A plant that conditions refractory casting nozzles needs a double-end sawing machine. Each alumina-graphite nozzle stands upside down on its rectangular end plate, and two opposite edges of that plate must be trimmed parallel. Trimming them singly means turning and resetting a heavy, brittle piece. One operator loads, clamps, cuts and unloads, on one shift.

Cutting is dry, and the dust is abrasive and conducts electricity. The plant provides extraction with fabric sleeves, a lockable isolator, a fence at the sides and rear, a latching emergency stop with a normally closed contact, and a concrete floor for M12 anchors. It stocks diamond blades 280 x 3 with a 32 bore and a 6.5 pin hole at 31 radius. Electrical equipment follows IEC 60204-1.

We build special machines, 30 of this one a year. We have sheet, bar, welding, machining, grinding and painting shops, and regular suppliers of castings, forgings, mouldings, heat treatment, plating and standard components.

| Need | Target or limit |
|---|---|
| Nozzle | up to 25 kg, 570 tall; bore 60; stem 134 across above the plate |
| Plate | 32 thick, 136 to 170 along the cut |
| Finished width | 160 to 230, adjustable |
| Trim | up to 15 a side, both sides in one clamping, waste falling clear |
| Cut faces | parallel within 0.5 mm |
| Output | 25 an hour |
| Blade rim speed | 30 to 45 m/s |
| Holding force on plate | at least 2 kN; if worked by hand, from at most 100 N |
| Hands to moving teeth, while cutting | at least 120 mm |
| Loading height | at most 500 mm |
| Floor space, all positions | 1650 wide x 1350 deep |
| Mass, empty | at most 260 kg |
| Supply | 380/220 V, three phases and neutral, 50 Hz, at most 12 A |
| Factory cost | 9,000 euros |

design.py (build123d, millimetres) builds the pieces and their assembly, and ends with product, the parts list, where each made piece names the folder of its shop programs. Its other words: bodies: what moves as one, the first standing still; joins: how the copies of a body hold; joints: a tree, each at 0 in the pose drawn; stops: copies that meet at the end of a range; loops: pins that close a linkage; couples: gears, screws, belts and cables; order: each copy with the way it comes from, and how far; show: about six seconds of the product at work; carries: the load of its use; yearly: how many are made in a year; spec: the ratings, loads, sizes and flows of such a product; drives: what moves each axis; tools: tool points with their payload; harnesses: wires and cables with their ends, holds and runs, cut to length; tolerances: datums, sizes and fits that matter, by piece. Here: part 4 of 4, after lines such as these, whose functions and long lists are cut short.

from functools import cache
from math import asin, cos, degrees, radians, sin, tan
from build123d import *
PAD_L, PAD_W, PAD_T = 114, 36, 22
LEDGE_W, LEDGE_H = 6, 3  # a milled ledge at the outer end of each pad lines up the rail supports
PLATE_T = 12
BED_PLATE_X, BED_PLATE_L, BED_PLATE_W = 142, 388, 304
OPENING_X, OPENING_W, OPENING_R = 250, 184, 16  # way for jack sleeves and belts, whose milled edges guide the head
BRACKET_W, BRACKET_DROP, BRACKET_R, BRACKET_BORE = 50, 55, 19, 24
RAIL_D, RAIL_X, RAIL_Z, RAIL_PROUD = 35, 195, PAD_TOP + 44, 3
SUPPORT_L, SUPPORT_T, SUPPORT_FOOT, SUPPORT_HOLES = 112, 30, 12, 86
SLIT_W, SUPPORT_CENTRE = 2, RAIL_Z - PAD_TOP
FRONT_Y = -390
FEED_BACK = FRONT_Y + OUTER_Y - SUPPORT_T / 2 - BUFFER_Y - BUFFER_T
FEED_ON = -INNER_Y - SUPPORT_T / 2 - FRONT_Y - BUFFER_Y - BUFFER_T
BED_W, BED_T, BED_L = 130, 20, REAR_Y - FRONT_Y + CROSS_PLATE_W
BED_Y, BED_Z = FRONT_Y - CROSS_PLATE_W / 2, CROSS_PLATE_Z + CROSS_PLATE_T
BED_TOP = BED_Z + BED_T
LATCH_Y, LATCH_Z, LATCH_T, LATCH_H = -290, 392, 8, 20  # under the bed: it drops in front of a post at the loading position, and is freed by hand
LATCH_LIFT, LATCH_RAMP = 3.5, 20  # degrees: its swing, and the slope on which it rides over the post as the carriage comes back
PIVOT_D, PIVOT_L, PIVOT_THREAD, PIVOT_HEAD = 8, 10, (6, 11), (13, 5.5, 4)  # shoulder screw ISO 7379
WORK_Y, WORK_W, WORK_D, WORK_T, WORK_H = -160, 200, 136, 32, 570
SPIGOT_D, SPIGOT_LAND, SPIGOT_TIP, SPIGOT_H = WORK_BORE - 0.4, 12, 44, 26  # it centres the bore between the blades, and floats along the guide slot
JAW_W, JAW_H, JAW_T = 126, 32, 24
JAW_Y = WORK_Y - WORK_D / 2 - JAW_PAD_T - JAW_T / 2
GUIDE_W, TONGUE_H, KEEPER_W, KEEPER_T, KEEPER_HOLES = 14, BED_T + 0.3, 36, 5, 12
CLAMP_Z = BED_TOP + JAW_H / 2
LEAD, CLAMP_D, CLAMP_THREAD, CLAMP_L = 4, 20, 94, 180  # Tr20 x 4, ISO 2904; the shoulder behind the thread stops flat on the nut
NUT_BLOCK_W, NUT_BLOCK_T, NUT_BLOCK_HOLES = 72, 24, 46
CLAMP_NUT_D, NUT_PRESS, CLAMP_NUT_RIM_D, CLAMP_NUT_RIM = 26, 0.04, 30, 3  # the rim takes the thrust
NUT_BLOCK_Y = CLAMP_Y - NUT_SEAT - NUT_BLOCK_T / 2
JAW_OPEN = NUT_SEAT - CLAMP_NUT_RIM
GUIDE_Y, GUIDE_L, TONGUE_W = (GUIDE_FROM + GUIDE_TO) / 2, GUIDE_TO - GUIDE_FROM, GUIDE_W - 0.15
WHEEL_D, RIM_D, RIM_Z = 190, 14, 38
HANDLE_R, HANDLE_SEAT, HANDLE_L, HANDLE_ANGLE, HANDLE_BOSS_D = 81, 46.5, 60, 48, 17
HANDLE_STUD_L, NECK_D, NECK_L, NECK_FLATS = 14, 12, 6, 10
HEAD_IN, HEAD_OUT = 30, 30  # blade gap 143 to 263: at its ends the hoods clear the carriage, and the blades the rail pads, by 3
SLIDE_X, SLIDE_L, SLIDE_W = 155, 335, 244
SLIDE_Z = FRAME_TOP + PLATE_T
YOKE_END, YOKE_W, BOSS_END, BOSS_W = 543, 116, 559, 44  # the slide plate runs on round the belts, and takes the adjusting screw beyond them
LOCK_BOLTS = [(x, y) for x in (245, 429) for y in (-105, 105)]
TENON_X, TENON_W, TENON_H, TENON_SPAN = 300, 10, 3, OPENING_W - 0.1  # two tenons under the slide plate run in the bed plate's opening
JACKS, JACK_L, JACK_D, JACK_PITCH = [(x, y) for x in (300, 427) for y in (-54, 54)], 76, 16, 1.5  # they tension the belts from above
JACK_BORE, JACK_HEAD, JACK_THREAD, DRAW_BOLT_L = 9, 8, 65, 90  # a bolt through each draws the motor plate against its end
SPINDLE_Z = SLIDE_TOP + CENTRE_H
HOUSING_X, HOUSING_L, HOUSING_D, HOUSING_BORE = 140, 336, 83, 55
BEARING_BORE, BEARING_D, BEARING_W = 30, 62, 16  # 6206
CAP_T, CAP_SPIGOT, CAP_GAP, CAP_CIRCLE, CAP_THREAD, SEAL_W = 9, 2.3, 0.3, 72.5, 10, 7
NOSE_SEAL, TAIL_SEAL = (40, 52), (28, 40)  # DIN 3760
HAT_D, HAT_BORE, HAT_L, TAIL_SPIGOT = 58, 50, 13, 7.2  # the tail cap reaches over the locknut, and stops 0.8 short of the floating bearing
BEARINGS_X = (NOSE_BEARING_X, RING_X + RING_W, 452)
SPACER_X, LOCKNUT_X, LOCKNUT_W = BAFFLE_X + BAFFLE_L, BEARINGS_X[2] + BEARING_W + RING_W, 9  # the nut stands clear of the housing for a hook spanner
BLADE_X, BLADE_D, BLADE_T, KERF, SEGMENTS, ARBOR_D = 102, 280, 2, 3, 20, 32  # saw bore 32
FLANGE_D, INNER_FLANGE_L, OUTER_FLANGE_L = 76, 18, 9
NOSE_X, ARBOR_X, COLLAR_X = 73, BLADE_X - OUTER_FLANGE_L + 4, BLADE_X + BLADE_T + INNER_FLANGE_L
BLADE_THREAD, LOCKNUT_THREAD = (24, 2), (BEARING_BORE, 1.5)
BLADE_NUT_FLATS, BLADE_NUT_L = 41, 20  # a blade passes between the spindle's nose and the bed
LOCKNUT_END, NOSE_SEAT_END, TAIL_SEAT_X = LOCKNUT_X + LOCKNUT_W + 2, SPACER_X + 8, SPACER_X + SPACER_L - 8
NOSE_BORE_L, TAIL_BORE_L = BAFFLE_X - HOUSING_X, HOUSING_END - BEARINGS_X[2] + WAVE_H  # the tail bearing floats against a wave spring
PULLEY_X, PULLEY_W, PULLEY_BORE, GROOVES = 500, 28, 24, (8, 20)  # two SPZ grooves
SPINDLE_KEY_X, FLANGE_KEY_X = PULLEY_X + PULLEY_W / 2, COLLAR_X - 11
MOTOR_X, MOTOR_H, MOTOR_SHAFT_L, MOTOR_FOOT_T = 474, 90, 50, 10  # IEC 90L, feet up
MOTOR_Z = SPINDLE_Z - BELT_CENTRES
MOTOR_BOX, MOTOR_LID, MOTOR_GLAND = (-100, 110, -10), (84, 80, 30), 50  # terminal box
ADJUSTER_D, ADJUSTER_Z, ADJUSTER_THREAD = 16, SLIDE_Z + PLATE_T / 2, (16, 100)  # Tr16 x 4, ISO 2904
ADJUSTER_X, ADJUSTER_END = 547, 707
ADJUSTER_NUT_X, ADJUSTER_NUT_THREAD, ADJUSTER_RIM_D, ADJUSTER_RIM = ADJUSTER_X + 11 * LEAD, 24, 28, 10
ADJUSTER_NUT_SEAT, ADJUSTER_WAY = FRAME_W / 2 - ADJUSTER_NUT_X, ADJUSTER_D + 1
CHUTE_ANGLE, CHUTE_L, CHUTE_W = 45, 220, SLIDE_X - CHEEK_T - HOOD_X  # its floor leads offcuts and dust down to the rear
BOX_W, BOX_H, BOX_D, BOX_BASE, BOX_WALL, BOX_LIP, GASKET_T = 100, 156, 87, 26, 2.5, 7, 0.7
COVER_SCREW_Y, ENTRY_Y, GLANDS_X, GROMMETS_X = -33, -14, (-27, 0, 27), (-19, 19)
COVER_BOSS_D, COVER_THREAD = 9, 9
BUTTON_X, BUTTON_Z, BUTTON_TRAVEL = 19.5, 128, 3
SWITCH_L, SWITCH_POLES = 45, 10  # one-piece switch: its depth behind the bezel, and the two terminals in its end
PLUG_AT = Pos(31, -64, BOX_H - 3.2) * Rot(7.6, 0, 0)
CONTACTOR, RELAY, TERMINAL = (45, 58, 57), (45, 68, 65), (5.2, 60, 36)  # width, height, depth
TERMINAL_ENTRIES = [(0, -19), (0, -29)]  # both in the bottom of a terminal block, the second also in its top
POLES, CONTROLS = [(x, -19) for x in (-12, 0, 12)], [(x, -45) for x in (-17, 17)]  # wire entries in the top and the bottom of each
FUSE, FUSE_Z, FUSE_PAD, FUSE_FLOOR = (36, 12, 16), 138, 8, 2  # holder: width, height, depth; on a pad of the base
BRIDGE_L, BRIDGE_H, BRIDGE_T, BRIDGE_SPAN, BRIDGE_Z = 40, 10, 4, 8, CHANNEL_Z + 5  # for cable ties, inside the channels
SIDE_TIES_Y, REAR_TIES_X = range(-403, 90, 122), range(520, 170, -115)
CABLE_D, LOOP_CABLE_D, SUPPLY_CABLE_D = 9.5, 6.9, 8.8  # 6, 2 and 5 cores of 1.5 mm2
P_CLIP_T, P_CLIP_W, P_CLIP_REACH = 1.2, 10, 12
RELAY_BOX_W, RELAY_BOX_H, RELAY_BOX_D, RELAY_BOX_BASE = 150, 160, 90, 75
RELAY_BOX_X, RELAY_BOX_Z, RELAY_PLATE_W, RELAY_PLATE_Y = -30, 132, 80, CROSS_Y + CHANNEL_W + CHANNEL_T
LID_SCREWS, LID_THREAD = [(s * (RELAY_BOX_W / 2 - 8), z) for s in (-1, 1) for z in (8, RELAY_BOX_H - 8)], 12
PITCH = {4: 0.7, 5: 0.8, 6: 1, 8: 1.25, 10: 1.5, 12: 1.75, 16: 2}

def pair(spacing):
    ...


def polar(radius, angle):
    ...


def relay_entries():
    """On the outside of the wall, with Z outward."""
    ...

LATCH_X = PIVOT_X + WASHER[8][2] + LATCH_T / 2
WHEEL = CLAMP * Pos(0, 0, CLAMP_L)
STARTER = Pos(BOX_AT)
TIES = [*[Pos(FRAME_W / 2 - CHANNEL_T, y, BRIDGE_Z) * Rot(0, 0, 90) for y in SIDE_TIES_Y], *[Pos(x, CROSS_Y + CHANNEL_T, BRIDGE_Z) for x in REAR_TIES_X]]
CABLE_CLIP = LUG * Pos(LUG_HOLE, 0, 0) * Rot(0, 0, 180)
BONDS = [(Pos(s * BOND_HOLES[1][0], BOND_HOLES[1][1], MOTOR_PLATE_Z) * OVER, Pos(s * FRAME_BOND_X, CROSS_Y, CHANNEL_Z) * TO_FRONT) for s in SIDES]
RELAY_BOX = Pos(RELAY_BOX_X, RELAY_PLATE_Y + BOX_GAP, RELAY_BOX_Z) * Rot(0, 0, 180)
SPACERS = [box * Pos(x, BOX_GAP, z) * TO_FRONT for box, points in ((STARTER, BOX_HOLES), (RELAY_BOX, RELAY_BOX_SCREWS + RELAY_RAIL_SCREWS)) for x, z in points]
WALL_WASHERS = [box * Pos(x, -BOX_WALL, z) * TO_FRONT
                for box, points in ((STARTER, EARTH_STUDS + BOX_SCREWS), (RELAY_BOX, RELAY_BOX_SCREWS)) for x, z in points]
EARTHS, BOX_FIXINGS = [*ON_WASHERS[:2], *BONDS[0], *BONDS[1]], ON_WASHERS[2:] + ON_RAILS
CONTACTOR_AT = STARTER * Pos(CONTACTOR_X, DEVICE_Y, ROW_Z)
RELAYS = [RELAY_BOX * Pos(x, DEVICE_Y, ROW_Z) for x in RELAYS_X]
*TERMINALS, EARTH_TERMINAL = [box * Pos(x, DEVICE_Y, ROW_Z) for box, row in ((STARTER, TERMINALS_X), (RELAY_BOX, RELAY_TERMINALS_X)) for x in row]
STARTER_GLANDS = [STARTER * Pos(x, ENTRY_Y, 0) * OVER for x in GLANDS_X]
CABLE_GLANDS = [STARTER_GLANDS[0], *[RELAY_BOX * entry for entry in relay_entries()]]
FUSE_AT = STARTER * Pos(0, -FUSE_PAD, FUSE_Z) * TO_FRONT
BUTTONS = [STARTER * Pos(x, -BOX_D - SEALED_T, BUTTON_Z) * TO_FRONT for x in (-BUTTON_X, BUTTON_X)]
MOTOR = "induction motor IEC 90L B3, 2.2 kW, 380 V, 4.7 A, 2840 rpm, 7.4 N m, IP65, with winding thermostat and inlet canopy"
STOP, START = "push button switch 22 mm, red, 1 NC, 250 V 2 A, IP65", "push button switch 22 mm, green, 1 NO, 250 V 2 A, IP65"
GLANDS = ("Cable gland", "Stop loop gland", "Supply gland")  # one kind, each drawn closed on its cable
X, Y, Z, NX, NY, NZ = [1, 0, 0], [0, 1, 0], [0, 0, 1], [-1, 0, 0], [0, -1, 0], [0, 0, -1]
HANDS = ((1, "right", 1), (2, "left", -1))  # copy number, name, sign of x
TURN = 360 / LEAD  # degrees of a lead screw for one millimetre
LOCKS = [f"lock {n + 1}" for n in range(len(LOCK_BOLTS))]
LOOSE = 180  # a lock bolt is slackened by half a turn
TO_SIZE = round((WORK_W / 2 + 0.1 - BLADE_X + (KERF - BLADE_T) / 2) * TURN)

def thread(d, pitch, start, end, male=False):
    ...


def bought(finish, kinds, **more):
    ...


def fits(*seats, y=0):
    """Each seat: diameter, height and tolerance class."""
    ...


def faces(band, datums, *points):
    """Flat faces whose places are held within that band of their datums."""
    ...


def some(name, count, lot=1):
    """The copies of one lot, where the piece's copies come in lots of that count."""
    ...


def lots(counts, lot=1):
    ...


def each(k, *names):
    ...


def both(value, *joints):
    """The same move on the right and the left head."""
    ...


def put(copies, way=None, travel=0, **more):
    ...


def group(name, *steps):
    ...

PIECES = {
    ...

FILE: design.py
    **bought("blackened steel", {"Bearing locknut": "self-locking bearing nut M30 x 1.5"}, material="steel", threads=[thread(*LOCKNUT_THREAD, 0, LOCKNUT_W)]),
    **bought("zinc steel", dict.fromkeys(("Grease nipple", "Bush nipple"), "grease nipple DIN 71412 A M6"), material="steel",
             threads=[thread(6, 1, 0, -5.5, True)]),
    **bought("black rubber", {"Nose seal": "shaft seal DIN 3760 AS 40 x 52 x 7 NBR", "Tail seal": "shaft seal DIN 3760 AS 28 x 40 x 7 NBR",
                              "Blind grommet": "blind grommet for a hole of 16", "Cover plug": "blanking plug for a hole of 4"}, material="rubber NBR"),
    **bought("grey rubber", {"Sealing washer": "sealing washer 4 x 8 x 1, EPDM", "Base sealing washer": "sealing washer 10 x 16 x 2, EPDM",
                             "Switch gasket": "panel gasket 22 x 30 x 1, EPDM"}, material="rubber EPDM"),
    **bought("brass", {"Box spacer": "round spacer 5.3 x 10 x 4, brass"}, material="brass C360"),
    **bought("zinc steel", {"Sleeve clamp": "worm-drive hose clamp DIN 3017, band 9, for 120 to 140"}, material="steel"),
    **bought("black plastic", {"Cable clamp": "cable clamp, P-clip for a cable of 9.5"}, material="PA6"),
    **bought("black rubber", {"V-belt": "V-belt SPZ 630"}, material="rubber CR", grams=45),
    **bought("#4a5248 paint", {"Saw blade": "diamond saw blade 280 x 3 x 32, 20 segments, pin hole 6.5, dry cutting, 80 m/s"}, material="steel", grams=1000),
    **bought("#56626c paint", {"Right motor": MOTOR, "Left motor": MOTOR}, material="cast iron", grams=21700),
    **bought("steel", {"Motor shaft": MOTOR}, material="steel"),
    **bought("#c3c7cc plastic", {"Starter cover": "starter enclosure cover 100 x 156 x 61"}, material="ABS V0"),
    **bought("#c3c7cc plastic", {"Starter base": "starter enclosure base 100 x 156 x 39"}, material="ABS V0",
             threads=[*[thread(16, 1.5, (x, ENTRY_Y, 0), (x, ENTRY_Y, BOX_LIP)) for x in GLANDS_X], thread(4, 0.7, (0, -FUSE_PAD, FUSE_Z), (0, -1.5, FUSE_Z)),
                      *[thread(4, 0.7, (0, COVER_SCREW_Y, z), (0, COVER_SCREW_Y, z + s * COVER_THREAD)) for z, s in ((BOX_WALL, 1), (BOX_H - BOX_WALL, -1))]]),
    **bought("#c3c7cc plastic", {"Relay box lid": "enclosure lid 150 x 160 x 15"}, material="ABS V0"),
    **bought("#c3c7cc plastic", {"Relay box": "enclosure base 150 x 160 x 75, IP65"}, material="ABS V0",
             threads=[*[thread(16, 1.5, entry.position, (entry * Pos(0, 0, -BOX_LIP)).position) for entry in relay_entries()],
                      *[thread(4, 0.7, (x, -RELAY_BOX_BASE, z), (x, LID_THREAD - RELAY_BOX_BASE, z)) for x, z in LID_SCREWS]]),
    **bought("grey rubber", {"Cover gasket": "starter enclosure gasket, EPDM foam, 1 thick", "Lid gasket": "enclosure lid gasket, EPDM foam, 1 thick"},
             material="foam"),
    **bought("grey plastic", dict.fromkeys(GLANDS, "GLAND M16")),
    **bought("dark grey plastic", {"Contactor": "mini contactor 3 poles + 1 NO, 12 A AC-3, coil 220 V"}, material="PA6-GF30 V0", grams=180),
    **bought("dark grey plastic", {"Overload relay": "thermal overload relay 3.7 to 5.5 A, 380 V, 1 NC + 1 NO, automatic reset, for rail"},
             material="PA6-GF30 V0", grams=145),
    **bought("grey plastic", {"Terminal block": "terminal block 2.5 mm2 for three wires, 800 V 24 A, closed sides, for rail"}, material="PA6 V0", grams=8),
    **bought("#8fb82e plastic", {"Earth terminal": "earth terminal block 2.5 mm2 for three wires, for rail"}, material="PA6 V0", grams=12),
    **bought("grey plastic", {"Control fuse holder": "covered fuse holder with fuse 5 x 20, T 1 A H, 250 V"}, material="PA6 V0", grams=10),
    **bought("grey plastic", {"Stop switch": STOP, "Start switch": START}, material="PA6 V0", grams=20, threads=[thread(22, 1, 0, -12, True)]),
    **bought("#f04a3c plastic", {"Stop button": STOP}, material="PA6 V0", grams=3),
    **bought("#1f9450 plastic", {"Start button": START}, material="PA6 V0", grams=3),
    **bought("black plastic", {"Switch nut": "ring nut M22 x 1"}, material="PA6 V0", threads=[thread(22, 1, 0, 5)]),
    **bought("#6e7079 plastic", {"Nozzle": "submerged entry nozzle, alumina-graphite"}, material="graphite", grams=11000, prop=True),
}
PIECES["Jack sleeve"]["threads"] = [thread(JACK_D, JACK_PITCH, JACK_HEAD - JACK_L, JACK_HEAD - JACK_L + JACK_THREAD, True)]
PIECES["Slide plate"]["threads"] = [thread(JACK_D, JACK_PITCH, (x - SLIDE_X, y, 0), (x - SLIDE_X, y, PLATE_T)) for x, y in JACKS]
PIECES["Handle"]["threads"] = [thread(8, PITCH[8], -HANDLE_STUD_L, 0, True)]  # set with thread lock
PIECES["Handwheel"]["threads"] = [thread(8, PITCH[8], (HANDLE_R, 0, HANDLE_SEAT), (HANDLE_R, 0, 2 * RIM_Z - HANDLE_SEAT))]
for Hand, left_hand in (("Right", True), ("Left", False)):
    PIECES[f"{Hand} spindle"]["threads"] = [thread(*BLADE_THREAD, 0, ARBOR_X - 4 - NOSE_X, True) | {"left": left_hand},
                                            thread(*LOCKNUT_THREAD, LOCKNUT_END - NOSE_X, LOCKNUT_X + 1 - NOSE_X, True)]
    PIECES[f"{Hand} blade nut"]["threads"] = [thread(*BLADE_THREAD, 0, BLADE_NUT_L) | {"left": left_hand}]

INNER_RING_FIT = [0, 0.011]  # k5, whose low limit is 0.002
BRONZE_FIT = [-0.005, 0.01]  # 0.014 to 0.05 tight in H7; each nut also has its rim

TOLERANCES = {
    **{f"{name} spindle": fits((BEARING_BORE, BEARINGS_X[1] - NOSE_X, INNER_RING_FIT), (BEARING_BORE, BEARINGS_X[2] - NOSE_X, INNER_RING_FIT),
                               (ARBOR_D, BLADE_X - NOSE_X, "h6"), (PULLEY_BORE, SPINDLE_KEY_X - NOSE_X, "js6")) for name in ("Right", "Left")},
    "Spindle housing": fits((BEARING_D, BEARING_W, "H7"), (BEARING_D, HOUSING_L - BEARING_W, "H7")),
    **{name: fits((ARBOR_D, OUTER_FLANGE_L / 2, "H7")) for name in ("Inner flange", "Outer flange")},
    **{name: fits((PULLEY_BORE, PULLEY_W / 2, "H7")) for name in ("Spindle pulley", "Motor pulley")},
    "Nose cap": fits((NOSE_SEAL[1], SEAL_W / 2, "H8")),
    "Tail cap": fits((TAIL_SEAL[1], HAT_L + SEAL_W / 2, "H8")),
    "Screw bracket": fits((BRACKET_BORE, PLATE_T / 2, "H7")),
    "Adjusting nut": fits((BRACKET_BORE + NUT_PRESS, ADJUSTER_NUT_SEAT + PLATE_T / 2, BRONZE_FIT)),
    "Latch": fits((PIVOT_D, LATCH_T / 2, "H8")),
    "Nut block": fits((CLAMP_NUT_D, JAW_H / 2, "H7")),
    "Clamp nut": fits((CLAMP_NUT_D + NUT_PRESS, NUT_BLOCK_T / 2, BRONZE_FIT)),
    # The rails line up within 0.08: each support is pushed against the ledge of its pad
    "Rail support": faces(0.02, [[0, 0, 0], [-RAIL_D / 2, 0, SUPPORT_CENTRE]], *[[x, 0, SUPPORT_FOOT / 2] for x in pair(SUPPORT_L)]),
    "Rail pad": faces(0.02, [[0, 0, PAD_T]], [SUPPORT_L / 2, 0, PAD_T + LEDGE_H / 2]),
    # The tenons have 0.02 to 0.18 of play, which skews a blade by 0.27 at most
    "Slide plate": faces(0.02, [[SLIDE_L / 2, 0, 0]], *[[SLIDE_L / 2, y, -TENON_H / 2] for y in pair(TENON_SPAN)]),
    "Bed plate": faces(0.02, [[PLATE_T, 0, PLATE_T]], *[[BED_PLATE_L / 2, y, PLATE_T / 2] for y in pair(OPENING_W)]),
    # Tongue and spigot have 0.03 to 0.27 of play in the guide slot, and 0.2 to 0.4 under the bed
    "Carriage bed": faces(0.03, [[0, BED_L / 2, BED_T]], *[[x, GUIDE_Y - BED_Y, BED_T / 2] for x in pair(GUIDE_W)]),
    "Sliding jaw": faces(0.03, [[JAW_W / 4, 0, 0]], *[[x, 0, -TONGUE_H / 2] for x in pair(TONGUE_W)], [0, 0, -TONGUE_H]),
    "Centring spigot": faces(0.03, [[SPIGOT_D / 4, 0, 0]], [TONGUE_W / 3, 0, -TONGUE_H]),
    # Plate and bed have pilot holes only; the dowel holes are drilled and reamed through them once the pieces are aligned and screwed down
    "together": [["Slide plate", "Nose saddle"], ["Slide plate", "Tail saddle"], ["Carriage bed", "Fixed jaw"], ["Carriage bed", "Nut block"]],
}
TOLERANCES["Spindle housing"]["datums"] = [[-(BEARING_D + HOUSING_BORE) / 4, 0, NOSE_BORE_L], [-BEARING_D / 2, 0, BEARING_W]]
TOLERANCES["Rail support"]["features"] += fits((RAIL_D, SUPPORT_CENTRE, "H7"))["features"]
TOLERANCES["Centring spigot"]["features"] += fits((TONGUE_W, -TONGUE_H / 2, "h9"), (SPIGOT_D, SPIGOT_LAND / 2, "h9"))["features"]
TOLERANCES["Carriage bed"]["features"].append({"at": [GUIDE_W, GUIDE_Y - BED_Y, 0], "place": 0.07})

LEGS = [*some("Leg", 3), "Starter leg-1"]
BEAMS = ["Front member-1", "Front cross member-1", "Rear member-1", "Rear cross member-1"]
BRIDGES = {"Side member-1": some("Tie bridge", len(SIDE_TIES_Y)), "Rear cross member-1": some("Tie bridge", len(TIES))[len(SIDE_TIES_Y):]}
ROWS = {"DIN rail-1": ["Contactor-1", *some("Terminal block", 2)], "Relay rail-1": [*some("Overload relay", 2), "Terminal block-3", "Earth terminal-1"]}
BODIES = {
    "frame": ["Front member-1"],
    "carriage": [*each(1, "Carriage bed", "Front cross plate", "Rear cross plate", "Fixed jaw", "Nut block", "Clamp nut", "Nozzle"),
                 *each(1, "Latch lug", "Latch washer", "Latch pivot"),
                 *each(1, "Centring spigot", "Spigot washer", "Spigot screw"),  # the spigot floats with the nozzle, and is listed with it
                 *lots({"Bush housing": 4, "Ball bush": 4, "Bush nipple": 4, "Circlip": 8, "Buffer ring": 8, "Carriage bolt": 16, "Bed bolt": 2}),
                 *lots({"Fixed jaw screw": 2, "Nut block screw": 2, "Clamp dowel": 4}), "Jaw pad-2", *some("Pad screw", 2, 2)],
    # The thrust washer floats between screw and jaw, as each lock bolt's washer does under its head: they are listed with their screws
    "handwheel": each(1, "Clamp screw", "Handwheel", "Handwheel key", "Handwheel washer", "Handwheel nut", "Handle", "Thrust washer",
                      "Tip washer", "Tip screw"),
    "jaw": [*each(1, "Sliding jaw", "Jaw pad", "Jaw keeper"), *some("Pad screw", 2), *some("Keeper screw", 2)],
    "latch": ["Latch-1"],
    "stop button": ["Stop button-1"],
    "start button": ["Start button-1"],
}
JOINS = [
    *[[beam, side, "weld"] for beam in BEAMS for side in some("Side member", 2)],  # MAG, as all welds here
    *[[f"Gusset-{k + 1}", other, "weld"] for k in range(8) for other in (BEAMS[k // 2], f"Side member-{k % 2 + 1}")],
    *[[leg, other, "weld"] for k, leg in enumerate(LEGS) for other in (f"Foot-{k + 1}", BEAMS[2 * (k in (1, 2))], f"Side member-{2 - k // 2}")],
    *[[f"Rail pad-{k + 1}", BEAMS[beam], "weld"] for k, beam in enumerate((0, 1, 0, 1, 3, 2, 3, 2))],
    *[[plate, beam, "weld"] for plate in some("Bed plate", 2) for beam in BEAMS[1::2]],
    *[[f"Rail support-{k + 1}", f"Rail-{k // 2 + 1}", "clamp"] for k in range(8)],
    *[[f"Buffer ring-{k + 1}", f"Bush housing-{k // 2 + 1}", "glue"] for k in range(8)],
    ["Carriage bed-1", "Front cross plate-1", "weld"], ["Carriage bed-1", "Rear cross plate-1", "weld"], ["Cable lug-1", "Front member-1", "weld"],
    *[[dowel, "Carriage bed-1", "press"] for dowel in some("Clamp dowel", 4)],
    ["Clamp nut-1", "Nut block-1", "press"], ["Nozzle-1", "Carriage bed-1", "rests"],  # the jaws also clamp the nozzle
    *[["Centre web-1", other, "weld"] for other in (*BEAMS[1::2], *some("Foot", 2, 3))],
    ["Latch post-1", "Front cross member-1", "weld"], ["Latch lug-1", "Carriage bed-1", "weld"], ["Relay plate-1", "Rear cross member-1", "weld"],
    *[[device, rail, "snap"] for rail, devices in ROWS.items() for device in devices],
    *[[grommet, "Starter base-1", "snap"] for grommet in some("Blind grommet", 2)],
    ["Cover plug-1", "Starter cover-1", "press"], ["Cover gasket-1", "Starter base-1", "glue"], ["Lid gasket-1", "Relay box-1", "glue"],
    *[[bridge, member, "weld"] for member, bridges in BRIDGES.items() for bridge in bridges],
]
JOINTS = [
    {"name": "feed", "type": "slide", "on": "frame", "moves": "carriage", "at": [RAIL_X, FRONT_Y, RAIL_Z], "axis": Y, "range": [-FEED_BACK, FEED_ON],
     "after": {"latch": LATCH_LIFT}, "holds_by": ["Latch-1", "Latch post-1"]},
    {"name": "latch", "type": "hinge", "on": "carriage", "moves": "latch", "at": [LATCH_X, LATCH_Y, LATCH_Z], "axis": X, "range": [0, LATCH_LIFT],
     "holds_by": "hand"},
    {"name": "handwheel", "type": "screw", "on": "carriage", "moves": "handwheel", "at": [0, NUT_BLOCK_Y, CLAMP_Z], "axis": Y, "pitch": LEAD,
     "range": [-JAW_OPEN * TURN, 0]},
    {"name": "jaw", "type": "slide", "on": "carriage", "moves": "jaw", "at": [0, JAW_Y, BED_TOP], "axis": Y, "range": [-JAW_OPEN, 0]},
    *[{"name": name, "type": "slide", "on": "frame", "moves": f"{name} button", "at": list(place.position), "axis": Y, "range": [0, BUTTON_TRAVEL]}
      for name, place in zip(("stop", "start"), BUTTONS)],
]
STOPS = [
    {"joint": "feed", "at": -FEED_BACK, "between": ["Buffer ring-1", "Rail support-1"]},
    {"joint": "feed", "at": FEED_ON, "between": ["Buffer ring-2", "Rail support-2"]},
    {"joint": "latch", "at": 0, "between": ["Latch-1", "Front cross plate-1"]},
    {"joint": "latch", "at": LATCH_LIFT, "between": ["Latch-1", "Carriage bed-1"]},
    {"joint": "jaw", "at": 0, "between": ["Jaw pad-1", "Nozzle-1"]},
    {"joint": "handwheel", "at": -JAW_OPEN * TURN, "between": ["Thrust washer-1", "Clamp nut-1"]},
]
HEAD_JOINS = [
    ("Screw bracket", "Side member", "weld"), ("Adjusting nut", "Screw bracket", "press"),
    ("Nose saddle", "Spindle housing", "weld"), ("Tail saddle", "Spindle housing", "weld"), ("Hood seat", "Spindle housing", "weld"),
    ("Belt hood end", "Belt hood", "weld"), ("Pulley hood end", "Pulley hood", "weld"),
    *[(wall, side, "weld") for wall in ("Shroud floor", "Shroud back") for side in ("Shroud plate", "Shroud side")],
    ("Nose seal", "Nose cap", "press"), ("Tail seal", "Tail cap", "press"), ("Drive pin", "Inner flange", "press"),
    ("Sleeve clamp", "Shroud plate", "clamp"),
]
LOOPS, COUPLES, DRIVES = [{"between": ["jaw", "handwheel"], "at": [0, JAW_Y, CLAMP_Z], "axis": Y}], [], []
for k, hand, s in HANDS:
    Hand, out = hand.title(), [s, 0, 0]
    locks = [f"{hand} {lock}" for lock in LOCKS]
    BODIES[f"{hand} head"] = [
        *each(k, "Slide plate", "Spindle housing", "Nose saddle", "Tail saddle", "Hood seat", "Motor plate"),
        *each(k, "Nose cap", "Tail cap", "Nose seal", "Tail seal", "Wave spring", "Outer distance ring"),
        *each(k, "Blade hood rim", "Belt hood", "Belt hood end", "Pulley hood", "Pulley hood end", "Pulley hood back"),
        *each(k, "Hood stay", "Shroud plate", "Shroud side", "Shroud floor", "Shroud back", "Sleeve clamp"), *lots({"Shroud lock washer": 2, "Shroud bolt": 2}, k),
        f"{Hand} motor-1", f"{Hand} blade hood-1", *each(2 * k + 1, "Earth lock washer", "Earth screw"),
        *lots({"Grease nipple": 2, "Saddle screw": 2, "Tail saddle screw": 2, "Saddle dowel": 2, "Bearing outer ring": 3, "Cap screw": 8}, k),
        *lots({"Jack sleeve": 4, "Jack nut": 4, "Draw bolt": 4, "Draw bolt washer": 4, "Motor screw": 4, "Motor washer": 4, "Motor nut": 4, "V-belt": 2}, k),
        *lots({"Hood lock washer": 6, "Hood bolt": 6, "Blade hood screw": 2, "Hood shim": 2, "Hood foot screw": 2}, k)]
    BODIES[f"{hand} spindle"] = [
        f"{Hand} spindle-1", f"{Hand} blade nut-1", *lots({"Bearing inner ring": 3, "Grease baffle": 2, "Inner distance ring": 2}, k),
        *each(k, "Flange key", "Inner flange", "Drive pin", "Saw blade", "Outer flange"),
        *each(k, "Bearing spacer", "Bearing locknut", "Spindle key", "Spindle pulley", "End washer", "End bolt")]
    BODIES[f"{hand} rotor"] = each(k, "Motor shaft", "Motor key", "Motor pulley", "Pulley set screw")
    BODIES[f"{hand} adjuster"] = each(k, "Adjusting screw")
    BODIES.update({lock: copies for lock, *copies in zip(locks, some("Lock bolt", 4, k), some("Lock bolt washer", 4, k))})
    JOINS += [[f"{a}-{k}", f"{b}-{k}", how] for a, b, how in HEAD_JOINS]
    JOINS += [[copy, f"{Hand} blade hood-1", "weld"] for copy in each(k, "Blade hood rim", "Hood stay")]
    JOINS += [[dowel, f"Slide plate-{k}", "press"] for dowel in some("Saddle dowel", 2, k)]
    setting = {"feed": -FEED_BACK, **dict.fromkeys(locks, LOOSE)}
    JOINTS += [
        *[{"name": lock, "type": "screw", "on": "frame", "moves": lock, "at": [s * x, s * y, SLIDE_Z], "axis": Z, "pitch": PITCH[10],
           "range": [0, 8 * 360], "comes_out": True}
          for lock, (x, y) in zip(locks, LOCK_BOLTS)],
        {"name": f"{hand} adjuster", "type": "screw", "on": "frame", "moves": f"{hand} adjuster", "axis": out, "pitch": LEAD,
         "at": [s * (ADJUSTER_NUT_X + ADJUSTER_NUT_THREAD / 2), 0, ADJUSTER_Z], "range": [-HEAD_IN * TURN, HEAD_OUT * TURN], "after": setting},
        {"name": f"{hand} head", "type": "slide", "on": "frame", "moves": f"{hand} head", "at": [s * (SLIDE_X + SLIDE_L / 2), 0, SLIDE_Z], "axis": out,
         "range": [-HEAD_IN, HEAD_OUT], "after": setting},
        {"name": f"{hand} motor", "type": "hinge", "on": f"{hand} head", "moves": f"{hand} rotor", "at": [s * MOTOR_X, 0, MOTOR_Z], "axis": X},
        {"name": f"{hand} spindle", "type": "hinge", "on": f"{hand} head", "moves": f"{hand} spindle", "at": [s * BEARINGS_X[1], 0, SPINDLE_Z], "axis": X}]
    STOPS += [{"joint": f"{hand} head", "at": at, "between": [f"Slide plate-{k}", f"Lock bolt-{4 * k}"]} for at in (-HEAD_IN, HEAD_OUT)]
    LOOPS.append({"between": [f"{hand} head", f"{hand} adjuster"], "type": "slot", "at": [s * (BOSS_END - 3), 0, ADJUSTER_Z], "axis": X, "along": Z})
    COUPLES.append({"follows": f"{hand} spindle", "drive": f"{hand} motor", "between": each(k, "Spindle pulley", "Motor pulley"),
                    "belt": f"V-belt-{2 * k - 1}"})
    DRIVES.append({"joint": f"{hand} motor", "by": [f"{Hand} motor-1", f"Motor shaft-{k}"], "rated": 7.4, "peak": 17, "speed": 2840 * 6, "brake": False})


def frame_steps():
    return [
        put("Side member-1"), put(BRIDGES["Side member-1"], NX, 50), put(["Front member-1", "Rear member-1"], NX, 60), put("Side member-2", NX, 60),
        put(BEAMS[1::2], Z, 100), put(BRIDGES["Rear cross member-1"], Y, 120), put(some("Gusset", 8), Z, 20),
        put(LEGS, NZ, 20), put("Centre web-1", NZ, 80), put(some("Foot", 6), NZ, 20), put(some("Rail pad", 8), Z, 20), put(some("Bed plate", 2), Z, 40),
        put("Screw bracket-1", X, 20), put("Screw bracket-2", NX, 20), put("Cable lug-1", NZ, 20), put("Latch post-1", Z, 20), put("Relay plate-1", Y, 20)]


def rail_steps(k):
    front, rear = some("Rail support", 2, k)
    return [
        group(f"rail {k}", put([*each(k, "Bush housing", "Ball bush"), *some("Circlip", 2, k)]), put(f"Bush nipple-{k}", NX if k % 2 else X, 20),
              put(f"Buffer ring-{2 * k - 1}", NY, 15), put(f"Buffer ring-{2 * k}", Y, 15), put(f"Rail-{k}", NY, 330),
              put(front, NY, 50), put(rear, Y, 50), put(some("Pinch screw", 2, k), NX, 60)),
        put(f"@rail {k}", Z, 60), put(some("Support screw", 4, k), Z, 100)]


def hood_bolts(k, n, way, travel):
    return [put(some(name, 2, 3 * k - 3 + n), way, travel) for name in ("Hood lock washer", "Hood bolt")]


def spindle_steps(k, hand, s):
    """The spindle is built up in its housing, set on the slide plate, and lowered in a sling round the housing, with its T-slot over the screw."""
    out, inward = [s, 0, 0], [-s, 0, 0]
    bearings = [each(3 * k - 2 + n, "Bearing inner ring", "Bearing outer ring") for n in range(3)]
    (nose_baffle, tail_baffle), jacks = some("Grease baffle", 2, k), range(4 * k - 3, 4 * k + 1)
    nose_ring, tail_ring = some("Inner distance ring", 2, k)
    return [
        put(f"Adjusting nut-{k}", out, 60), put(f"Nut circlip-{k}", inward, 45), put(f"Adjusting screw-{k}", inward, 130, lead=LEAD, at=[0, 0, ADJUSTER_Z]),
        *[group(f"jack {n}", put(f"Jack sleeve-{n}"), put(f"Jack nut-{n}", NZ, 60)) for n in jacks],
        group(f"{hand} shaft", put(f"{hand.title()} spindle-1"),
              put(bearings[0], out, 400), put([nose_ring, f"Outer distance ring-{k}"], out, 400), put(bearings[1], out, 400),
              put(nose_baffle, out, 370), put(f"Bearing spacer-{k}", out, 350), put(tail_baffle, out, 110)),
        group(f"{hand} nose cap", put(f"Nose cap-{k}"), put(f"Nose seal-{k}", out, 15)),
        group(f"{hand} tail cap", put(f"Tail cap-{k}"), put(f"Tail seal-{k}", inward, 15)),
        group(f"{hand} head", put(f"Spindle housing-{k}"), put(each(k, "Nose saddle", "Tail saddle"), NZ, 40), put(f"Hood seat-{k}", Z, 40),
              put(f"@{hand} shaft", inward, 400), put(f"Wave spring-{k}", out, 90), put(bearings[2], out, 90), put(tail_ring, out, 70),
              put(f"@{hand} nose cap", inward, 80), put(some("Cap screw", 4, 2 * k - 1), inward, 80),
              put(f"Flange key-{k}", Z, 50), put(f"Inner flange-{k}", inward, 60), put(f"Drive pin-{k}", inward, 50),
              put(f"Bearing locknut-{k}", out, 70),  # against a pin spanner in the inner flange
              put(f"@{hand} tail cap", out, 60), put(some("Cap screw", 4, 2 * k), out, 60), put(some("Grease nipple", 2, k), Y, 40),
              put(f"Spindle key-{k}", Z, 50), put(f"Spindle pulley-{k}", out, 40), put(f"End washer-{k}", out, 20), put(f"End bolt-{k}", out, 30),
              put(f"Slide plate-{k}", NZ, 30), put(some("Saddle screw", 2, k), Z, 120), put(some("Tail saddle screw", 2, k), NZ, 50),
              put(some("Saddle dowel", 2, k), NZ, 30), put(f"Pulley hood back-{k}", NZ, 20), *hood_bolts(k, 1, NZ, 200),
              *[put(f"@jack {n}", Z, 150) for n in jacks]),
        put(f"@{hand} head", Z, 200), put(some("Lock bolt washer", 4, k), Z, 110), put(some("Lock bolt", 4, k), Z, 130)]


def drive_steps(k, hand, s):
    """The motor slides in from the rear on a cradle 25 high. Two M8 threaded rods through opposite sleeves draw it up, and hold it while two bolts go in."""
    out = [s, 0, 0]

    def under_feet(name, drop):
        return [put(some(name, 4, k)[n::2], path=[[0, 0, -drop], [0, s * y, 0]]) for n, y in enumerate((-40, 40))]

    return [
        group(f"{hand} pulley hood", put(f"Pulley hood-{k}"), put(f"Pulley hood end-{k}", out, 20)),
        group(f"{hand} motor", put([f"{hand.title()} motor-1", f"Motor shaft-{k}"]),
              put(f"Motor key-{k}", Z, 20), put(f"Motor pulley-{k}", out, 60), put(f"Pulley set screw-{k}", Z, 20),
              put(f"Motor plate-{k}", Z, 20), put(some("Motor screw", 4, k), Z, 45),
              *under_feet("Motor washer", 16), *under_feet("Motor nut", 13),
              put(f"Earth lock washer-{2 * k + 1}", NZ, 12), put(f"Earth screw-{2 * k + 1}", NZ, 15)),
        put(f"Earth lock washer-{2 * k + 2}", NY, 12), put(f"Earth screw-{2 * k + 2}", NY, 15),
        put(f"@{hand} motor", path=[[0, 0, -74], [0, 630, 0]]), put(some("Draw bolt washer", 4, k), Z, 70), put(some("Draw bolt", 4, k), Z, 160),
        put(some("V-belt", 2, k), in_place="wound"),  # endless: dropped through the yoke and slipped over the pulleys with the motor raised
        put(f"@{hand} pulley hood", path=[[0, 0, -110], [s * 180, 0, 0]]), *hood_bolts(k, 2, out, 30),
        group(f"{hand} belt hood", put(f"Belt hood-{k}"), put(f"Belt hood end-{k}", out, 20)),
        put(f"@{hand} belt hood", Z, 130), *hood_bolts(k, 3, Z, 120)]


def blade_steps(k, hand, s):
    """As at a change of blade: the blade comes down beside the bed, flange and nut pass under it, and the shroud comes up from below."""
    inward, under_bed = [-s, 0, 0], [[-s * 32, 0, 0], [0, -240, 0], [s * 45, 0, 0], [0, 0, 200]]
    return [
        put(f"Saw blade-{k}", path=[[-s * 34, 0, 0], [0, 0, 300]]),
        put(f"Outer flange-{k}", path=under_bed), put(f"{hand.title()} blade nut-1", path=under_bed),
        group(f"{hand} shroud", put(f"Shroud plate-{k}"), put(each(k, "Shroud floor", "Shroud back"), inward, 20), put(f"Shroud side-{k}", inward, 20),
              put(f"Sleeve clamp-{k}", [0, *polar(1, -CHUTE_ANGLE)], 50)),
        put(f"@{hand} shroud", path=[[0, 0, -110], [0, -680, 0]]),
        put(some("Shroud lock washer", 2, k), inward, 10), put(some("Shroud bolt", 2, k), inward, 20),
        group(f"{hand} blade hood", put(f"{hand.title()} blade hood-1"), put(f"Blade hood rim-{k}", inward, 20), put(f"Hood stay-{k}", NY, 200)),
        put(some("Hood shim", 2, k), Z, 110), put(f"@{hand} blade hood", Z, 220), put(lots({"Blade hood screw": 2, "Hood foot screw": 2}, k), Z, 220)]


def carriage_steps():
    return [
        group("nut block", put("Nut block-1"), put("Clamp nut-1", Y, 30)),
        group("carriage", put("Carriage bed-1"), put(["Front cross plate-1", "Rear cross plate-1"], NZ, 20), put(some("Bed bolt", 2), Z, 45),
              put("Latch lug-1", NZ, 20), put("@nut block", Z, 20), put(some("Nut block screw", 2), Z, 60),
              put("Sliding jaw-1", Z, 60), put("Jaw keeper-1", NZ, 20), put(some("Keeper screw", 2), NZ, 30),
              put("Thrust washer-1", Z, 40), put("Clamp screw-1", NY, 200, lead=LEAD, at=[0, 0, CLAMP_Z]),
              put("Tip washer-1", Y, 20), put("Tip screw-1", Y, 30), put("Jaw pad-1", Y, 20), put(some("Pad screw", 2), Y, 25),
              put("Fixed jaw-1", Z, 40), put(some("Fixed jaw screw", 2), Z, 60), put("Jaw pad-2", Z, 40), put(some("Pad screw", 2, 2), NY, 25),
              put(some("Clamp dowel", 4), NZ, 40), put("Centring spigot-1", Z, 60), put("Spigot washer-1", NZ, 20), put("Spigot screw-1", NZ, 30),
              put("Latch-1", NZ, 60), put("Latch washer-1", NZ, 40), put("Latch pivot-1", X, 40),
              put("Handwheel key-1", list(WHEEL.x_axis.direction), 20), put("Handwheel-1", NY, 50),
              put("Handwheel washer-1", NY, 30), put("Handwheel nut-1", NY, 30), put("Handle-1", NY, 25)),
        put("@carriage", Z, 200), put(some("Carriage bolt", 16), Z, 50)]


def box_steps(box, rail, way):
    """A box is screwed to that side of the frame over its spacers, and its row is clipped on."""
    def own(name, places):
        return [f"{name}-{k + 1}" for k, place in enumerate(places) if place.position.Y * way[1] > 0]

    return [
        put(own("Base sealing washer", SPACERS), way, 10), put(box, way, 30), put(own("Box spacer", SPACERS), way, 90),
        put([rail, *own("Box washer", WALL_WASHERS)], way, 90), put(own("Box screw", BOX_FIXINGS), way, 100), *[put(copy, way, 90) for copy in ROWS[rail]]]


def starter_steps():
    """The starter and the relay box."""
    return [
        *box_steps("Starter base-1", "DIN rail-1", NY), *box_steps("Relay box-1", "Relay rail-1", Y),
        put(some("Earth lock washer", 2), NY, 50), put(some("Earth screw", 2), NY, 60),
        put("Control fuse holder-1", NY, 60), put("Fuse holder screw-1", NY, 60),
        put(["Cable gland-2", "Cable gland-3"], X, 20), put("Cable gland-4", NX, 20), put(each(1, *GLANDS), NZ, 20), put(some("Blind grommet", 2), Z, 20),
        put("Lid gasket-1", Y, 30), put("Relay box lid-1", Y, 30), put(some("Lid screw", 4), Y, 40),
        group("starter cover", put("Starter cover-1"), put(some("Switch gasket", 2), NY, 10),
              put(each(1, "Stop switch", "Stop button"), NY, 30), put(each(1, "Start switch", "Start button"), NY, 30),
              put(some("Switch nut", 2), Y, 70), put("Cover plug-1", list(PLUG_AT.z_axis.direction), 10)),
        put("Cover gasket-1", NY, 70), put("@starter cover", NY, 60),
        put("Sealing washer-1", Z, 20), put("Cover screw-1", Z, 20), put("Sealing washer-2", NZ, 40), put("Cover screw-2", NZ, 40)]


# Supply: 380/220 V, three phases, neutral and earth, 9.4 A, from a lockable wall isolator with fuses of 12 A aM, by cable 5 x 1.5 to the contactor.
# Motors: 2.2 kW and 4.7 A each. Cable 6 x 1.5 runs from the contactor to the relay box, where each motor has its own overload relay, set to 4.7 A,
# and its own cable 6 x 1.5.
# Control, 220 V, all in series: L3, fuse of 1 A, right overload contact, right thermostat, terminal block 3, left thermostat, left overload contact,
# terminal block 1, stop loop, terminal block 2, start button with the holding contact across it, stop button, coil, neutral. No contact lies on the
# neutral's side, so an earth fault blows the fuse and drops the contactor. After a trip the saw stays off until the start button is pressed.
# Stop loop: cable 2 x 1.5 to the latching emergency stop at the operator's place; the saw cannot start without it.
# Earth: the cores are screwed to the frame in the starter and go on through the earth terminal to both motors; a flexible bond runs to each motor plate.
PHASES, MOTOR_AMPS, SUPPLY_AMPS, COIL_AMPS = ("brown", "black", "grey"), 4.7, 9.4, 0.1
EARTH_WIRE, CONTROL_WIRE = "1.5 mm2 green-yellow", ("0.75 mm2 flex red 600 V", COIL_AMPS)
DEVICES = {f"{name}-{k + 1}": (place, size[1]) for name, places, size in (
    ("Contactor", [CONTACTOR_AT], CONTACTOR), ("Overload relay", RELAYS, RELAY), ("Terminal block", TERMINALS, TERMINAL),
    ("Earth terminal", [EARTH_TERMINAL], TERMINAL)) for k, place in enumerate(places)}
ENTRIES = dict(zip(each(1, *GLANDS), STARTER_GLANDS)) | dict(zip(some("Cable gland", len(CABLE_GLANDS)), CABLE_GLANDS))
ABOVE, BELOW = 1, -1


def within(place, *point):
    return list((place * Pos(*point)).position)


def terminals(copy, side, pins):
    """Ferrules in the top or the bottom of a rail device; pins gives each terminal's wire entry."""
    middle, height = DEVICES[copy]
    places = {pin: within(middle, x, y, side * height / 2) for pin, (x, y) in pins.items()}
    return {"on": copy, "by": "ferrule", "at": [sum(v) / len(places) for v in zip(*places.values())], "out": [0, 0, side], "row": X, "pins": places}


def poles(copy, side):
    return terminals(copy, side, dict(zip("135" if side == ABOVE else "246", POLES)))


def clamp(copy, n):
    """Clamps 1 and 2 of a terminal block lie below, and 3 above."""
    return terminals(copy, ABOVE if n == 3 else BELOW, {str(n): TERMINAL_ENTRIES[n > 1]})


def fuse(side):
    return {"on": "Control fuse holder-1", "by": "ferrule", "at": within(FUSE_AT, side * FUSE[0] / 2, 0, FUSE[2] / 2), "out": [side, 0, 0]}


def earth(k):
    return {"on": f"Earth screw-{k}", "by": "ring M5", "at": list(EARTHS[k - 1].position), "out": NZ, "row": NY}


def switch(copy, place, side, pin):
    at = within(place, side * SWITCH_POLES / 2, 0, -SWITCH_L)
    return {"on": copy, "by": "ferrule", "at": at, "out": Y, "row": X, "pins": {pin: at}}


def gland(copy):
    return {"by": copy, "at": within(ENTRIES[copy], 0, 0, 12), "along": list(-ENTRIES[copy].z_axis.direction)}


def jacket_end(copy):
    return gland(copy) | {"on": copy, "by": "strip", "at": within(ENTRIES[copy], 0, 0, -10)}


def outside(copy):
    return {"by": "open", "at": within(ENTRIES[copy], 0, 0, 95), "out": Z}


def dressed(box, start, *rest):
    """Wires that are bent by hand along points of a box, which give their length."""
    return {"via": [start, 0, *[within(box, *point) for point in rest[:-1]], rest[-1]], "dressed": True}


def harness(name, ends, runs, wires, **more):
    return {"name": name, "after": "Blind grommet-1", "ends": ends, "runs": runs, "wires": wires, **more}


def cores(phases, amps, out, back):
    """Net, core, colour and current in a cable 6 x 1.5: three phases, the control circuit out and back, and earth."""
    return [*[(net, core, colour, amps) for net, core, colour in zip(phases, "UVW", PHASES)],
            (out, "T1", "red", COIL_AMPS), (back, "T2", "white", COIL_AMPS), ("PE", "PE", "green-yellow", 0)]


def tails(six, jacket, pins):
    """The cores, from the end of their jacket to these terminals."""
    return [[net, f"{jacket}.{core}", pin, f"1.5 mm2 {colour}", amps] for (net, core, colour, amps), pin in zip(six, pins)]


def motor_cable(six, start, end, phases="UVW"):
    pins = dict(zip("UVW", phases))
    return {"kind": "6x1.5 cable", "d": CABLE_D, "from": start, "to": end, "cores": [[net, core, pins.get(core, core), *rest] for net, core, *rest in six]}


def ties():
    """Their holds, and the runs between them."""
    holds = {f"t{k + 1}": {"tie": f"Tie bridge-{k + 1}", "at": within(tie, 0, BRIDGE_H + CABLE_D / 2 + 0.2, 0), "along": list(tie.x_axis.direction)}
             for k, tie in enumerate(TIES)}
    lengths = {k: 135 if k == len(SIDE_TIES_Y) else round((TIES[k].position - TIES[k - 1].position).length) + 1 for k in range(1, len(TIES))}
    return holds, [[f"t{k}", length, f"t{k + 1}"] for k, length in lengths.items()]


def feeder_harness():
    """From the starter to the relay box."""
    six, (right, left) = cores("UVW", SUPPLY_AMPS, "FUSED", "SOUND"), some("Overload relay", 2)
    ends = {"s": jacket_end("Cable gland-1"), "load": poles("Contactor-1", ABOVE), "fuse": fuse(-1), "x1": clamp("Terminal block-1", 1), "pe": earth(1),
            "r": jacket_end("Cable gland-2"), "right": poles(right, ABOVE), "left": poles(left, ABOVE), "xe": clamp("Earth terminal-1", 3),
            "trip1": terminals(right, ABOVE, {"95": CONTROLS[1]}), "trip2": terminals(left, ABOVE, {"95": CONTROLS[1]})}
    holds, runs = ties()
    holds |= {"g": gland("Cable gland-1"), "h": gland("Cable gland-2"),
              "c": {"by": "Cable clamp-1", "at": within(CABLE_CLIP, P_CLIP_REACH, 0, CABLE_D / 2 + P_CLIP_T), "along": Z}}
    runs += [["s", 22, "g", 225, within(STARTER, -38, 16, -62), within(STARTER, -47, 47, -10), "c", 150, "t1"], [f"t{len(TIES)}", 138, "h", 22, "r"],
             dressed(STARTER, "s", (-22, -16, 50), (-20, -16, 122), (22, -24, 124), "load"), dressed(STARTER, "s", "x1"),
             dressed(STARTER, "s", (-31, -16, 50), (-33, -16, 138), "fuse"), dressed(STARTER, "s", (-40, -14, 50), (-40, -14, 100), "pe"),
             dressed(RELAY_BOX, "r", "right"), dressed(RELAY_BOX, "right", (0, -16, 134), "left"),
             dressed(RELAY_BOX, "r", (-20, -34, 144), (3, -34, 140), "xe"),
             dressed(RELAY_BOX, "r", (-30, -46, 136), "trip1"), dressed(RELAY_BOX, "r", (-25, -44, 146), (42, -50, 144), "trip2")]
    wires = [*tails(six, "s", ("load.1", "load.3", "load.5", "fuse.1", "x1.1", "pe.1")),
             *tails(six, "r", ("right.1", "right.3", "right.5", "trip1.95", "trip2.95", "xe.3")),
             *[[net, f"right.{pin}", f"left.{pin}", f"1.5 mm2 {colour}", MOTOR_AMPS] for net, pin, colour in zip("UVW", "135", PHASES)]]
    return harness("Feeder", ends, runs, wires, holds=holds, cables=[motor_cable(six, "s", "r")])


def motor_harness(k, hand, s):
    """The cable hangs in a bow that follows the head."""
    relay, entry, name = f"Overload relay-{k}", f"Cable gland-{k + 2}", hand.upper()
    six = cores([f"{name}_{phase}" for phase in "UVW"], MOTOR_AMPS, f"{name}_TRIP", "THERMOSTATS")
    lead = Vector(s * (MOTOR_X + MOTOR_BOX[0]), MOTOR_BOX[1] + MOTOR_GLAND, MOTOR_Z + MOTOR_BOX[2])
    ends = {"motor": {"on": f"{hand.title()} motor-1", "by": "lead", "at": list(lead), "out": Y}, "s": jacket_end(entry), "load": poles(relay, BELOW),
            "trip": terminals(relay, BELOW, {"96": CONTROLS[1]}), "x3": clamp("Terminal block-3", k), "xe": clamp("Earth terminal-1", k)}
    runs = [["s", 22, "g", 385 - s * RELAY_BOX_X, list(lead + (-s * 60, 110, 0)), "motor"],
            *[dressed(RELAY_BOX, "s", end) for end in ("load", "trip", "x3", "xe")]]
    # The motors face opposite ways, so two phases change places in the right one
    return harness(f"{hand.title()} motor cable", ends, runs, tails(six, "s", ("load.2", "load.4", "load.6", "trip.96", f"x3.{k}", f"xe.{k}")),
                   holds={"g": gland(entry)}, cables=[motor_cable(six, "s", "motor", "VUW" if s > 0 else "UVW")])


def supply_harness():
    lines, entry = [(f"L{n + 1}", str(2 * n + 2), colour) for n, colour in enumerate(PHASES)], "Supply gland-1"
    ends = {"mains": outside(entry), "s": jacket_end(entry), "line": poles("Contactor-1", BELOW), "coil": terminals("Contactor-1", BELOW, {"A2": CONTROLS[1]}),
            "fuse": fuse(1), "pe": earth(2)}
    runs = [["s", 22, "g", 83, "mains"], dressed(STARTER, "s", "line"), dressed(STARTER, "s", (34, -32, 26), "coil"),
            dressed(STARTER, "line", (24, -40, 32), (26, -67, 42), (30, -68, 100), (35, -58, 112), (35, -30, 140), "fuse"),
            dressed(STARTER, "s", (30, -40, 20), (34, -68, 38), (42, -68, 95), (43, -66, 111), (43, -20, 112), "pe")]
    wires = [*[[net, f"s.{net}", f"line.{pin}", f"1.5 mm2 {colour}", SUPPLY_AMPS] for net, pin, colour in lines],
             ["L3", "line.6", "fuse.1", "1.5 mm2 grey", COIL_AMPS], ["N", "s.N", "coil.A2", "1.5 mm2 blue", COIL_AMPS], ["PE", "s.PE", "pe.1", EARTH_WIRE]]
    five = [*[[net, net, net, colour, SUPPLY_AMPS] for net, _, colour in lines], ["N", "N", "N", "blue", COIL_AMPS], ["PE", "PE", "PE", "green-yellow", 0]]
    return harness("Supply", ends, runs, wires, holds={"g": gland(entry)},
                   cables=[{"kind": "5x1.5 cable", "d": SUPPLY_CABLE_D, "from": "s", "to": "mains", "cores": five}])


def loop_harness():
    entry = "Stop loop gland-1"
    ends = {"estop": outside(entry), "s": jacket_end(entry), "x1": clamp("Terminal block-1", 2), "x2": clamp("Terminal block-2", 1)}
    runs = [["s", 22, "g", 83, "estop"], dressed(STARTER, "s", "x1"), dressed(STARTER, "s", "x2")]
    wires = [["SOUND", "x1.2", "s.1", "1.5 mm2 brown", COIL_AMPS], ["READY", "s.2", "x2.1", "1.5 mm2 black", COIL_AMPS]]
    two = [["SOUND", "1", "1", "brown", COIL_AMPS], ["READY", "2", "2", "black", COIL_AMPS]]
    return harness("Stop loop", ends, runs, wires, holds={"g": gland(entry)},
                   cables=[{"kind": "2x1.5 cable", "d": LOOP_CABLE_D, "from": "s", "to": "estop", "cores": two}])


def hold_harness():
    ends = {"x2": clamp("Terminal block-2", 2), "hold": terminals("Contactor-1", BELOW, {"14": CONTROLS[0]})}
    return harness("Hold link", ends, [dressed(STARTER, "x2", (1, -42, 30), "hold")], [["READY", "x2.2", "hold.14", *CONTROL_WIRE]])


def cover_harness():
    """A wrapped loop beside the contactor lets the cover come off and lie on the frame."""
    stop, start = BUTTONS
    ends = {"x2": clamp("Terminal block-2", 3), "hold": terminals("Contactor-1", ABOVE, {"13": CONTROLS[0]}),
            "coil": terminals("Contactor-1", ABOVE, {"A1": CONTROLS[1]}), "start3": switch("Start switch-1", start, 1, "3"),
            "start4": switch("Start switch-1", start, -1, "4"), "stop1": switch("Stop switch-1", stop, 1, "1"),
            "stop2": switch("Stop switch-1", stop, -1, "2")}
    holds = {"a": {"at": within(STARTER, -10, -64, 94), "along": Z}, "b": {"at": within(STARTER, -36, -29, 104), "along": Z}}
    runs = [dressed(STARTER, "x2", (-4, -44, 120), "a"), dressed(STARTER, "hold", (5, -50, 119), (-5, -62, 118), "a"),
            dressed(STARTER, "coil", (39, -50, 121), (34, -34, 120), (4, -38, 112), (-10, -62, 111), "a"),
            {"via": ["a", 175, within(STARTER, -22, -46, 28), "b"], "cover": "spiral"},
            dressed(STARTER, "b", (-32, -28, 122), "stop2"), dressed(STARTER, "b", (-22, -28, 120), "stop1"),
            dressed(STARTER, "b", (-26, -29, 118), (16, -29, 120), "start3"), dressed(STARTER, "stop1", (-14, -27, 128), (14, -27, 128), "start4")]
    wires = [["READY", "x2.3", "start3.3"], ["RUN", "start4.4", "stop1.1"], ["RUN", "stop1.1", "hold.13"], ["COIL", "stop2.2", "coil.A1"]]
    return harness("Cover loop", ends, runs, [[*wire, *CONTROL_WIRE] for wire in wires], holds=holds)


def bond_harness(k, hand, s):
    plate, frame = (place.position for place in BONDS[k - 1])
    ends = {"plate": {"on": f"Earth screw-{2 * k + 1}", "by": "ring M5", "at": list(plate), "out": Y, "row": NZ},
            "frame": {"on": f"Earth screw-{2 * k + 2}", "by": "ring M5", "at": list(frame), "out": NZ, "row": NY}}
    loop = ["plate", 220, list(plate + (s * 12, 38, -40)), list(frame + (-s * 45, -12, -85)), "frame"]
    return harness(f"{hand.title()} head earth", ends, [loop], [["PE", "plate.1", "frame.1", "2.5 mm2 flex green-yellow"]])


# Cut: 2840 rpm through pulleys of 71 and 80 gives 2520 rpm, 8.3 N m, and 37 m/s and 59 N at each rim, which presses the work onto the bed.
# Latch: 2 N and 8 of travel on the finger tab lift the tooth 3 clear of the post. Nothing is sprung, so the feed starts from rest.
# Offcuts: they tip forward off the flanges, fall into the shrouds and slide out with the dust. One over 20 wide may lodge, and is lifted out at standstill.
# Frame: its vertical mode lies over 100 Hz with all six feet shimmed and anchored, against 42 Hz of the spindles and 47 of the motors.
# Belts: with both hoods off, the jack sleeves raise the motor by 15 (13 are needed), and the belts lift out through the yoke. They take up 15.
# Each belt is tensioned until 10 N at the middle of its span deflects it by 3.
# The hoods are open toward the work, and nothing yet keeps the operator's hands on the handwheel: nobody saws before the interlocked guard is on.
# The installation gives the emergency stop at his place,
# a fence at the sides and the rear, and the extraction, with a bin for the offcuts.
product = {
    "name": "Double-end sawing machine",
    "yearly": 30,

    "pieces": PIECES,
    "tolerances": TOLERANCES,
    "bodies": BODIES,
    "joins": JOINS,
    "joints": JOINTS,
    "stops": STOPS,
    "loops": LOOPS,
    "couples": COUPLES,
    "drives": DRIVES,
    "harnesses": [supply_harness(), feeder_harness(), loop_harness(), hold_harness(), cover_harness(),
                  *[wiring(*hand) for wiring in (motor_harness, bond_harness) for hand in HANDS]],
    "tools": [{"on": "Carriage bed-1", "at": [0, WORK_Y, BED_TOP], "payload_kg": 30}],
    "carries": [{"on": ["Carriage bed-1"], "newtons": 450}],  # the heaviest nozzle and the downward pull of both blades
    "order": [
        group("frame", *frame_steps()), put("@frame"), put("Cable clamp-1", Y, 30), put("Cable clamp screw-1", Y, 30),
        *[step for k in range(1, 5) for step in rail_steps(k)],
        *[step for hand in HANDS for step in spindle_steps(*hand) + drive_steps(*hand)],
        *carriage_steps(), *[step for hand in HANDS for step in blade_steps(*hand)], *starter_steps(), put("Nozzle-1", path=[[0, 0, 2], [0, 0, 120]])],
    "show": [
        {"move": {"latch": LATCH_LIFT}, "seconds": 0.1},
        {"move": {"feed": -FEED_BACK, **both(LOOSE, *LOCKS)}, "seconds": 0.4},
        {"move": {"latch": 0, "handwheel": -1080, **both(25 * TURN, "adjuster")}, "seconds": 1.0},
        {"move": {"handwheel": 0, **both(TO_SIZE, "adjuster")}, "seconds": 1.0},
        {"move": both(0, *LOCKS), "seconds": 0.2},
        {"move": {"start": BUTTON_TRAVEL}, "seconds": 0.2},
        {"move": {"start": 0, "latch": LATCH_LIFT, **both(360, "motor")}, "seconds": 0.3},
        {"move": {"feed": FEED_ON, **both(2880, "motor")}, "seconds": 1.8, "steady": True},
        {"move": {"feed": -FEED_BACK, **both(3960, "motor")}, "seconds": 0.8, "steady": True},
        {"move": {"latch": 0, "stop": BUTTON_TRAVEL, **both(4320, "motor")}, "seconds": 0.3},
        {"move": {"stop": 0}, "seconds": 0.2}],
    "spec": {
        "grams": 232000,
        "size": [2 * ADJUSTER_END, None, CLAMP_Z + WHEEL_D / 2], "volts": 380, "watts": 4400, "rpm": 2840,  # without the workpiece; the motors' output
        "mates": [["Right spindle-1", "saw arbor 32"], ["Left spindle-1", "saw arbor 32"], ["Motor plate-1", "IEC 90L base"],
                  ["Motor pulley-1", "keyed hub 24"],
                  ["Spindle housing-1", "housing seat 6206"]],
        "work": [{"drive": "handwheel", "by": "hand", "out": "jaw", "travel": JAW_OPEN, "newtons": 2000},
                 *[{"drive": f"{hand} adjuster", "by": "hand", "out": f"{hand} head", "travel": HEAD_IN + HEAD_OUT, "newtons": 200} for _, hand, _ in HANDS]],
        "loads": [*[{"on": jaw, "newtons": 2900, "way": way} for jaw, way in (("Fixed jaw-1", Y), ("Sliding jaw-1", NY))],
                  *[{"joint": f"{hand} spindle", "newton_metres": 8.3} for _, hand, _ in HANDS]]},
}
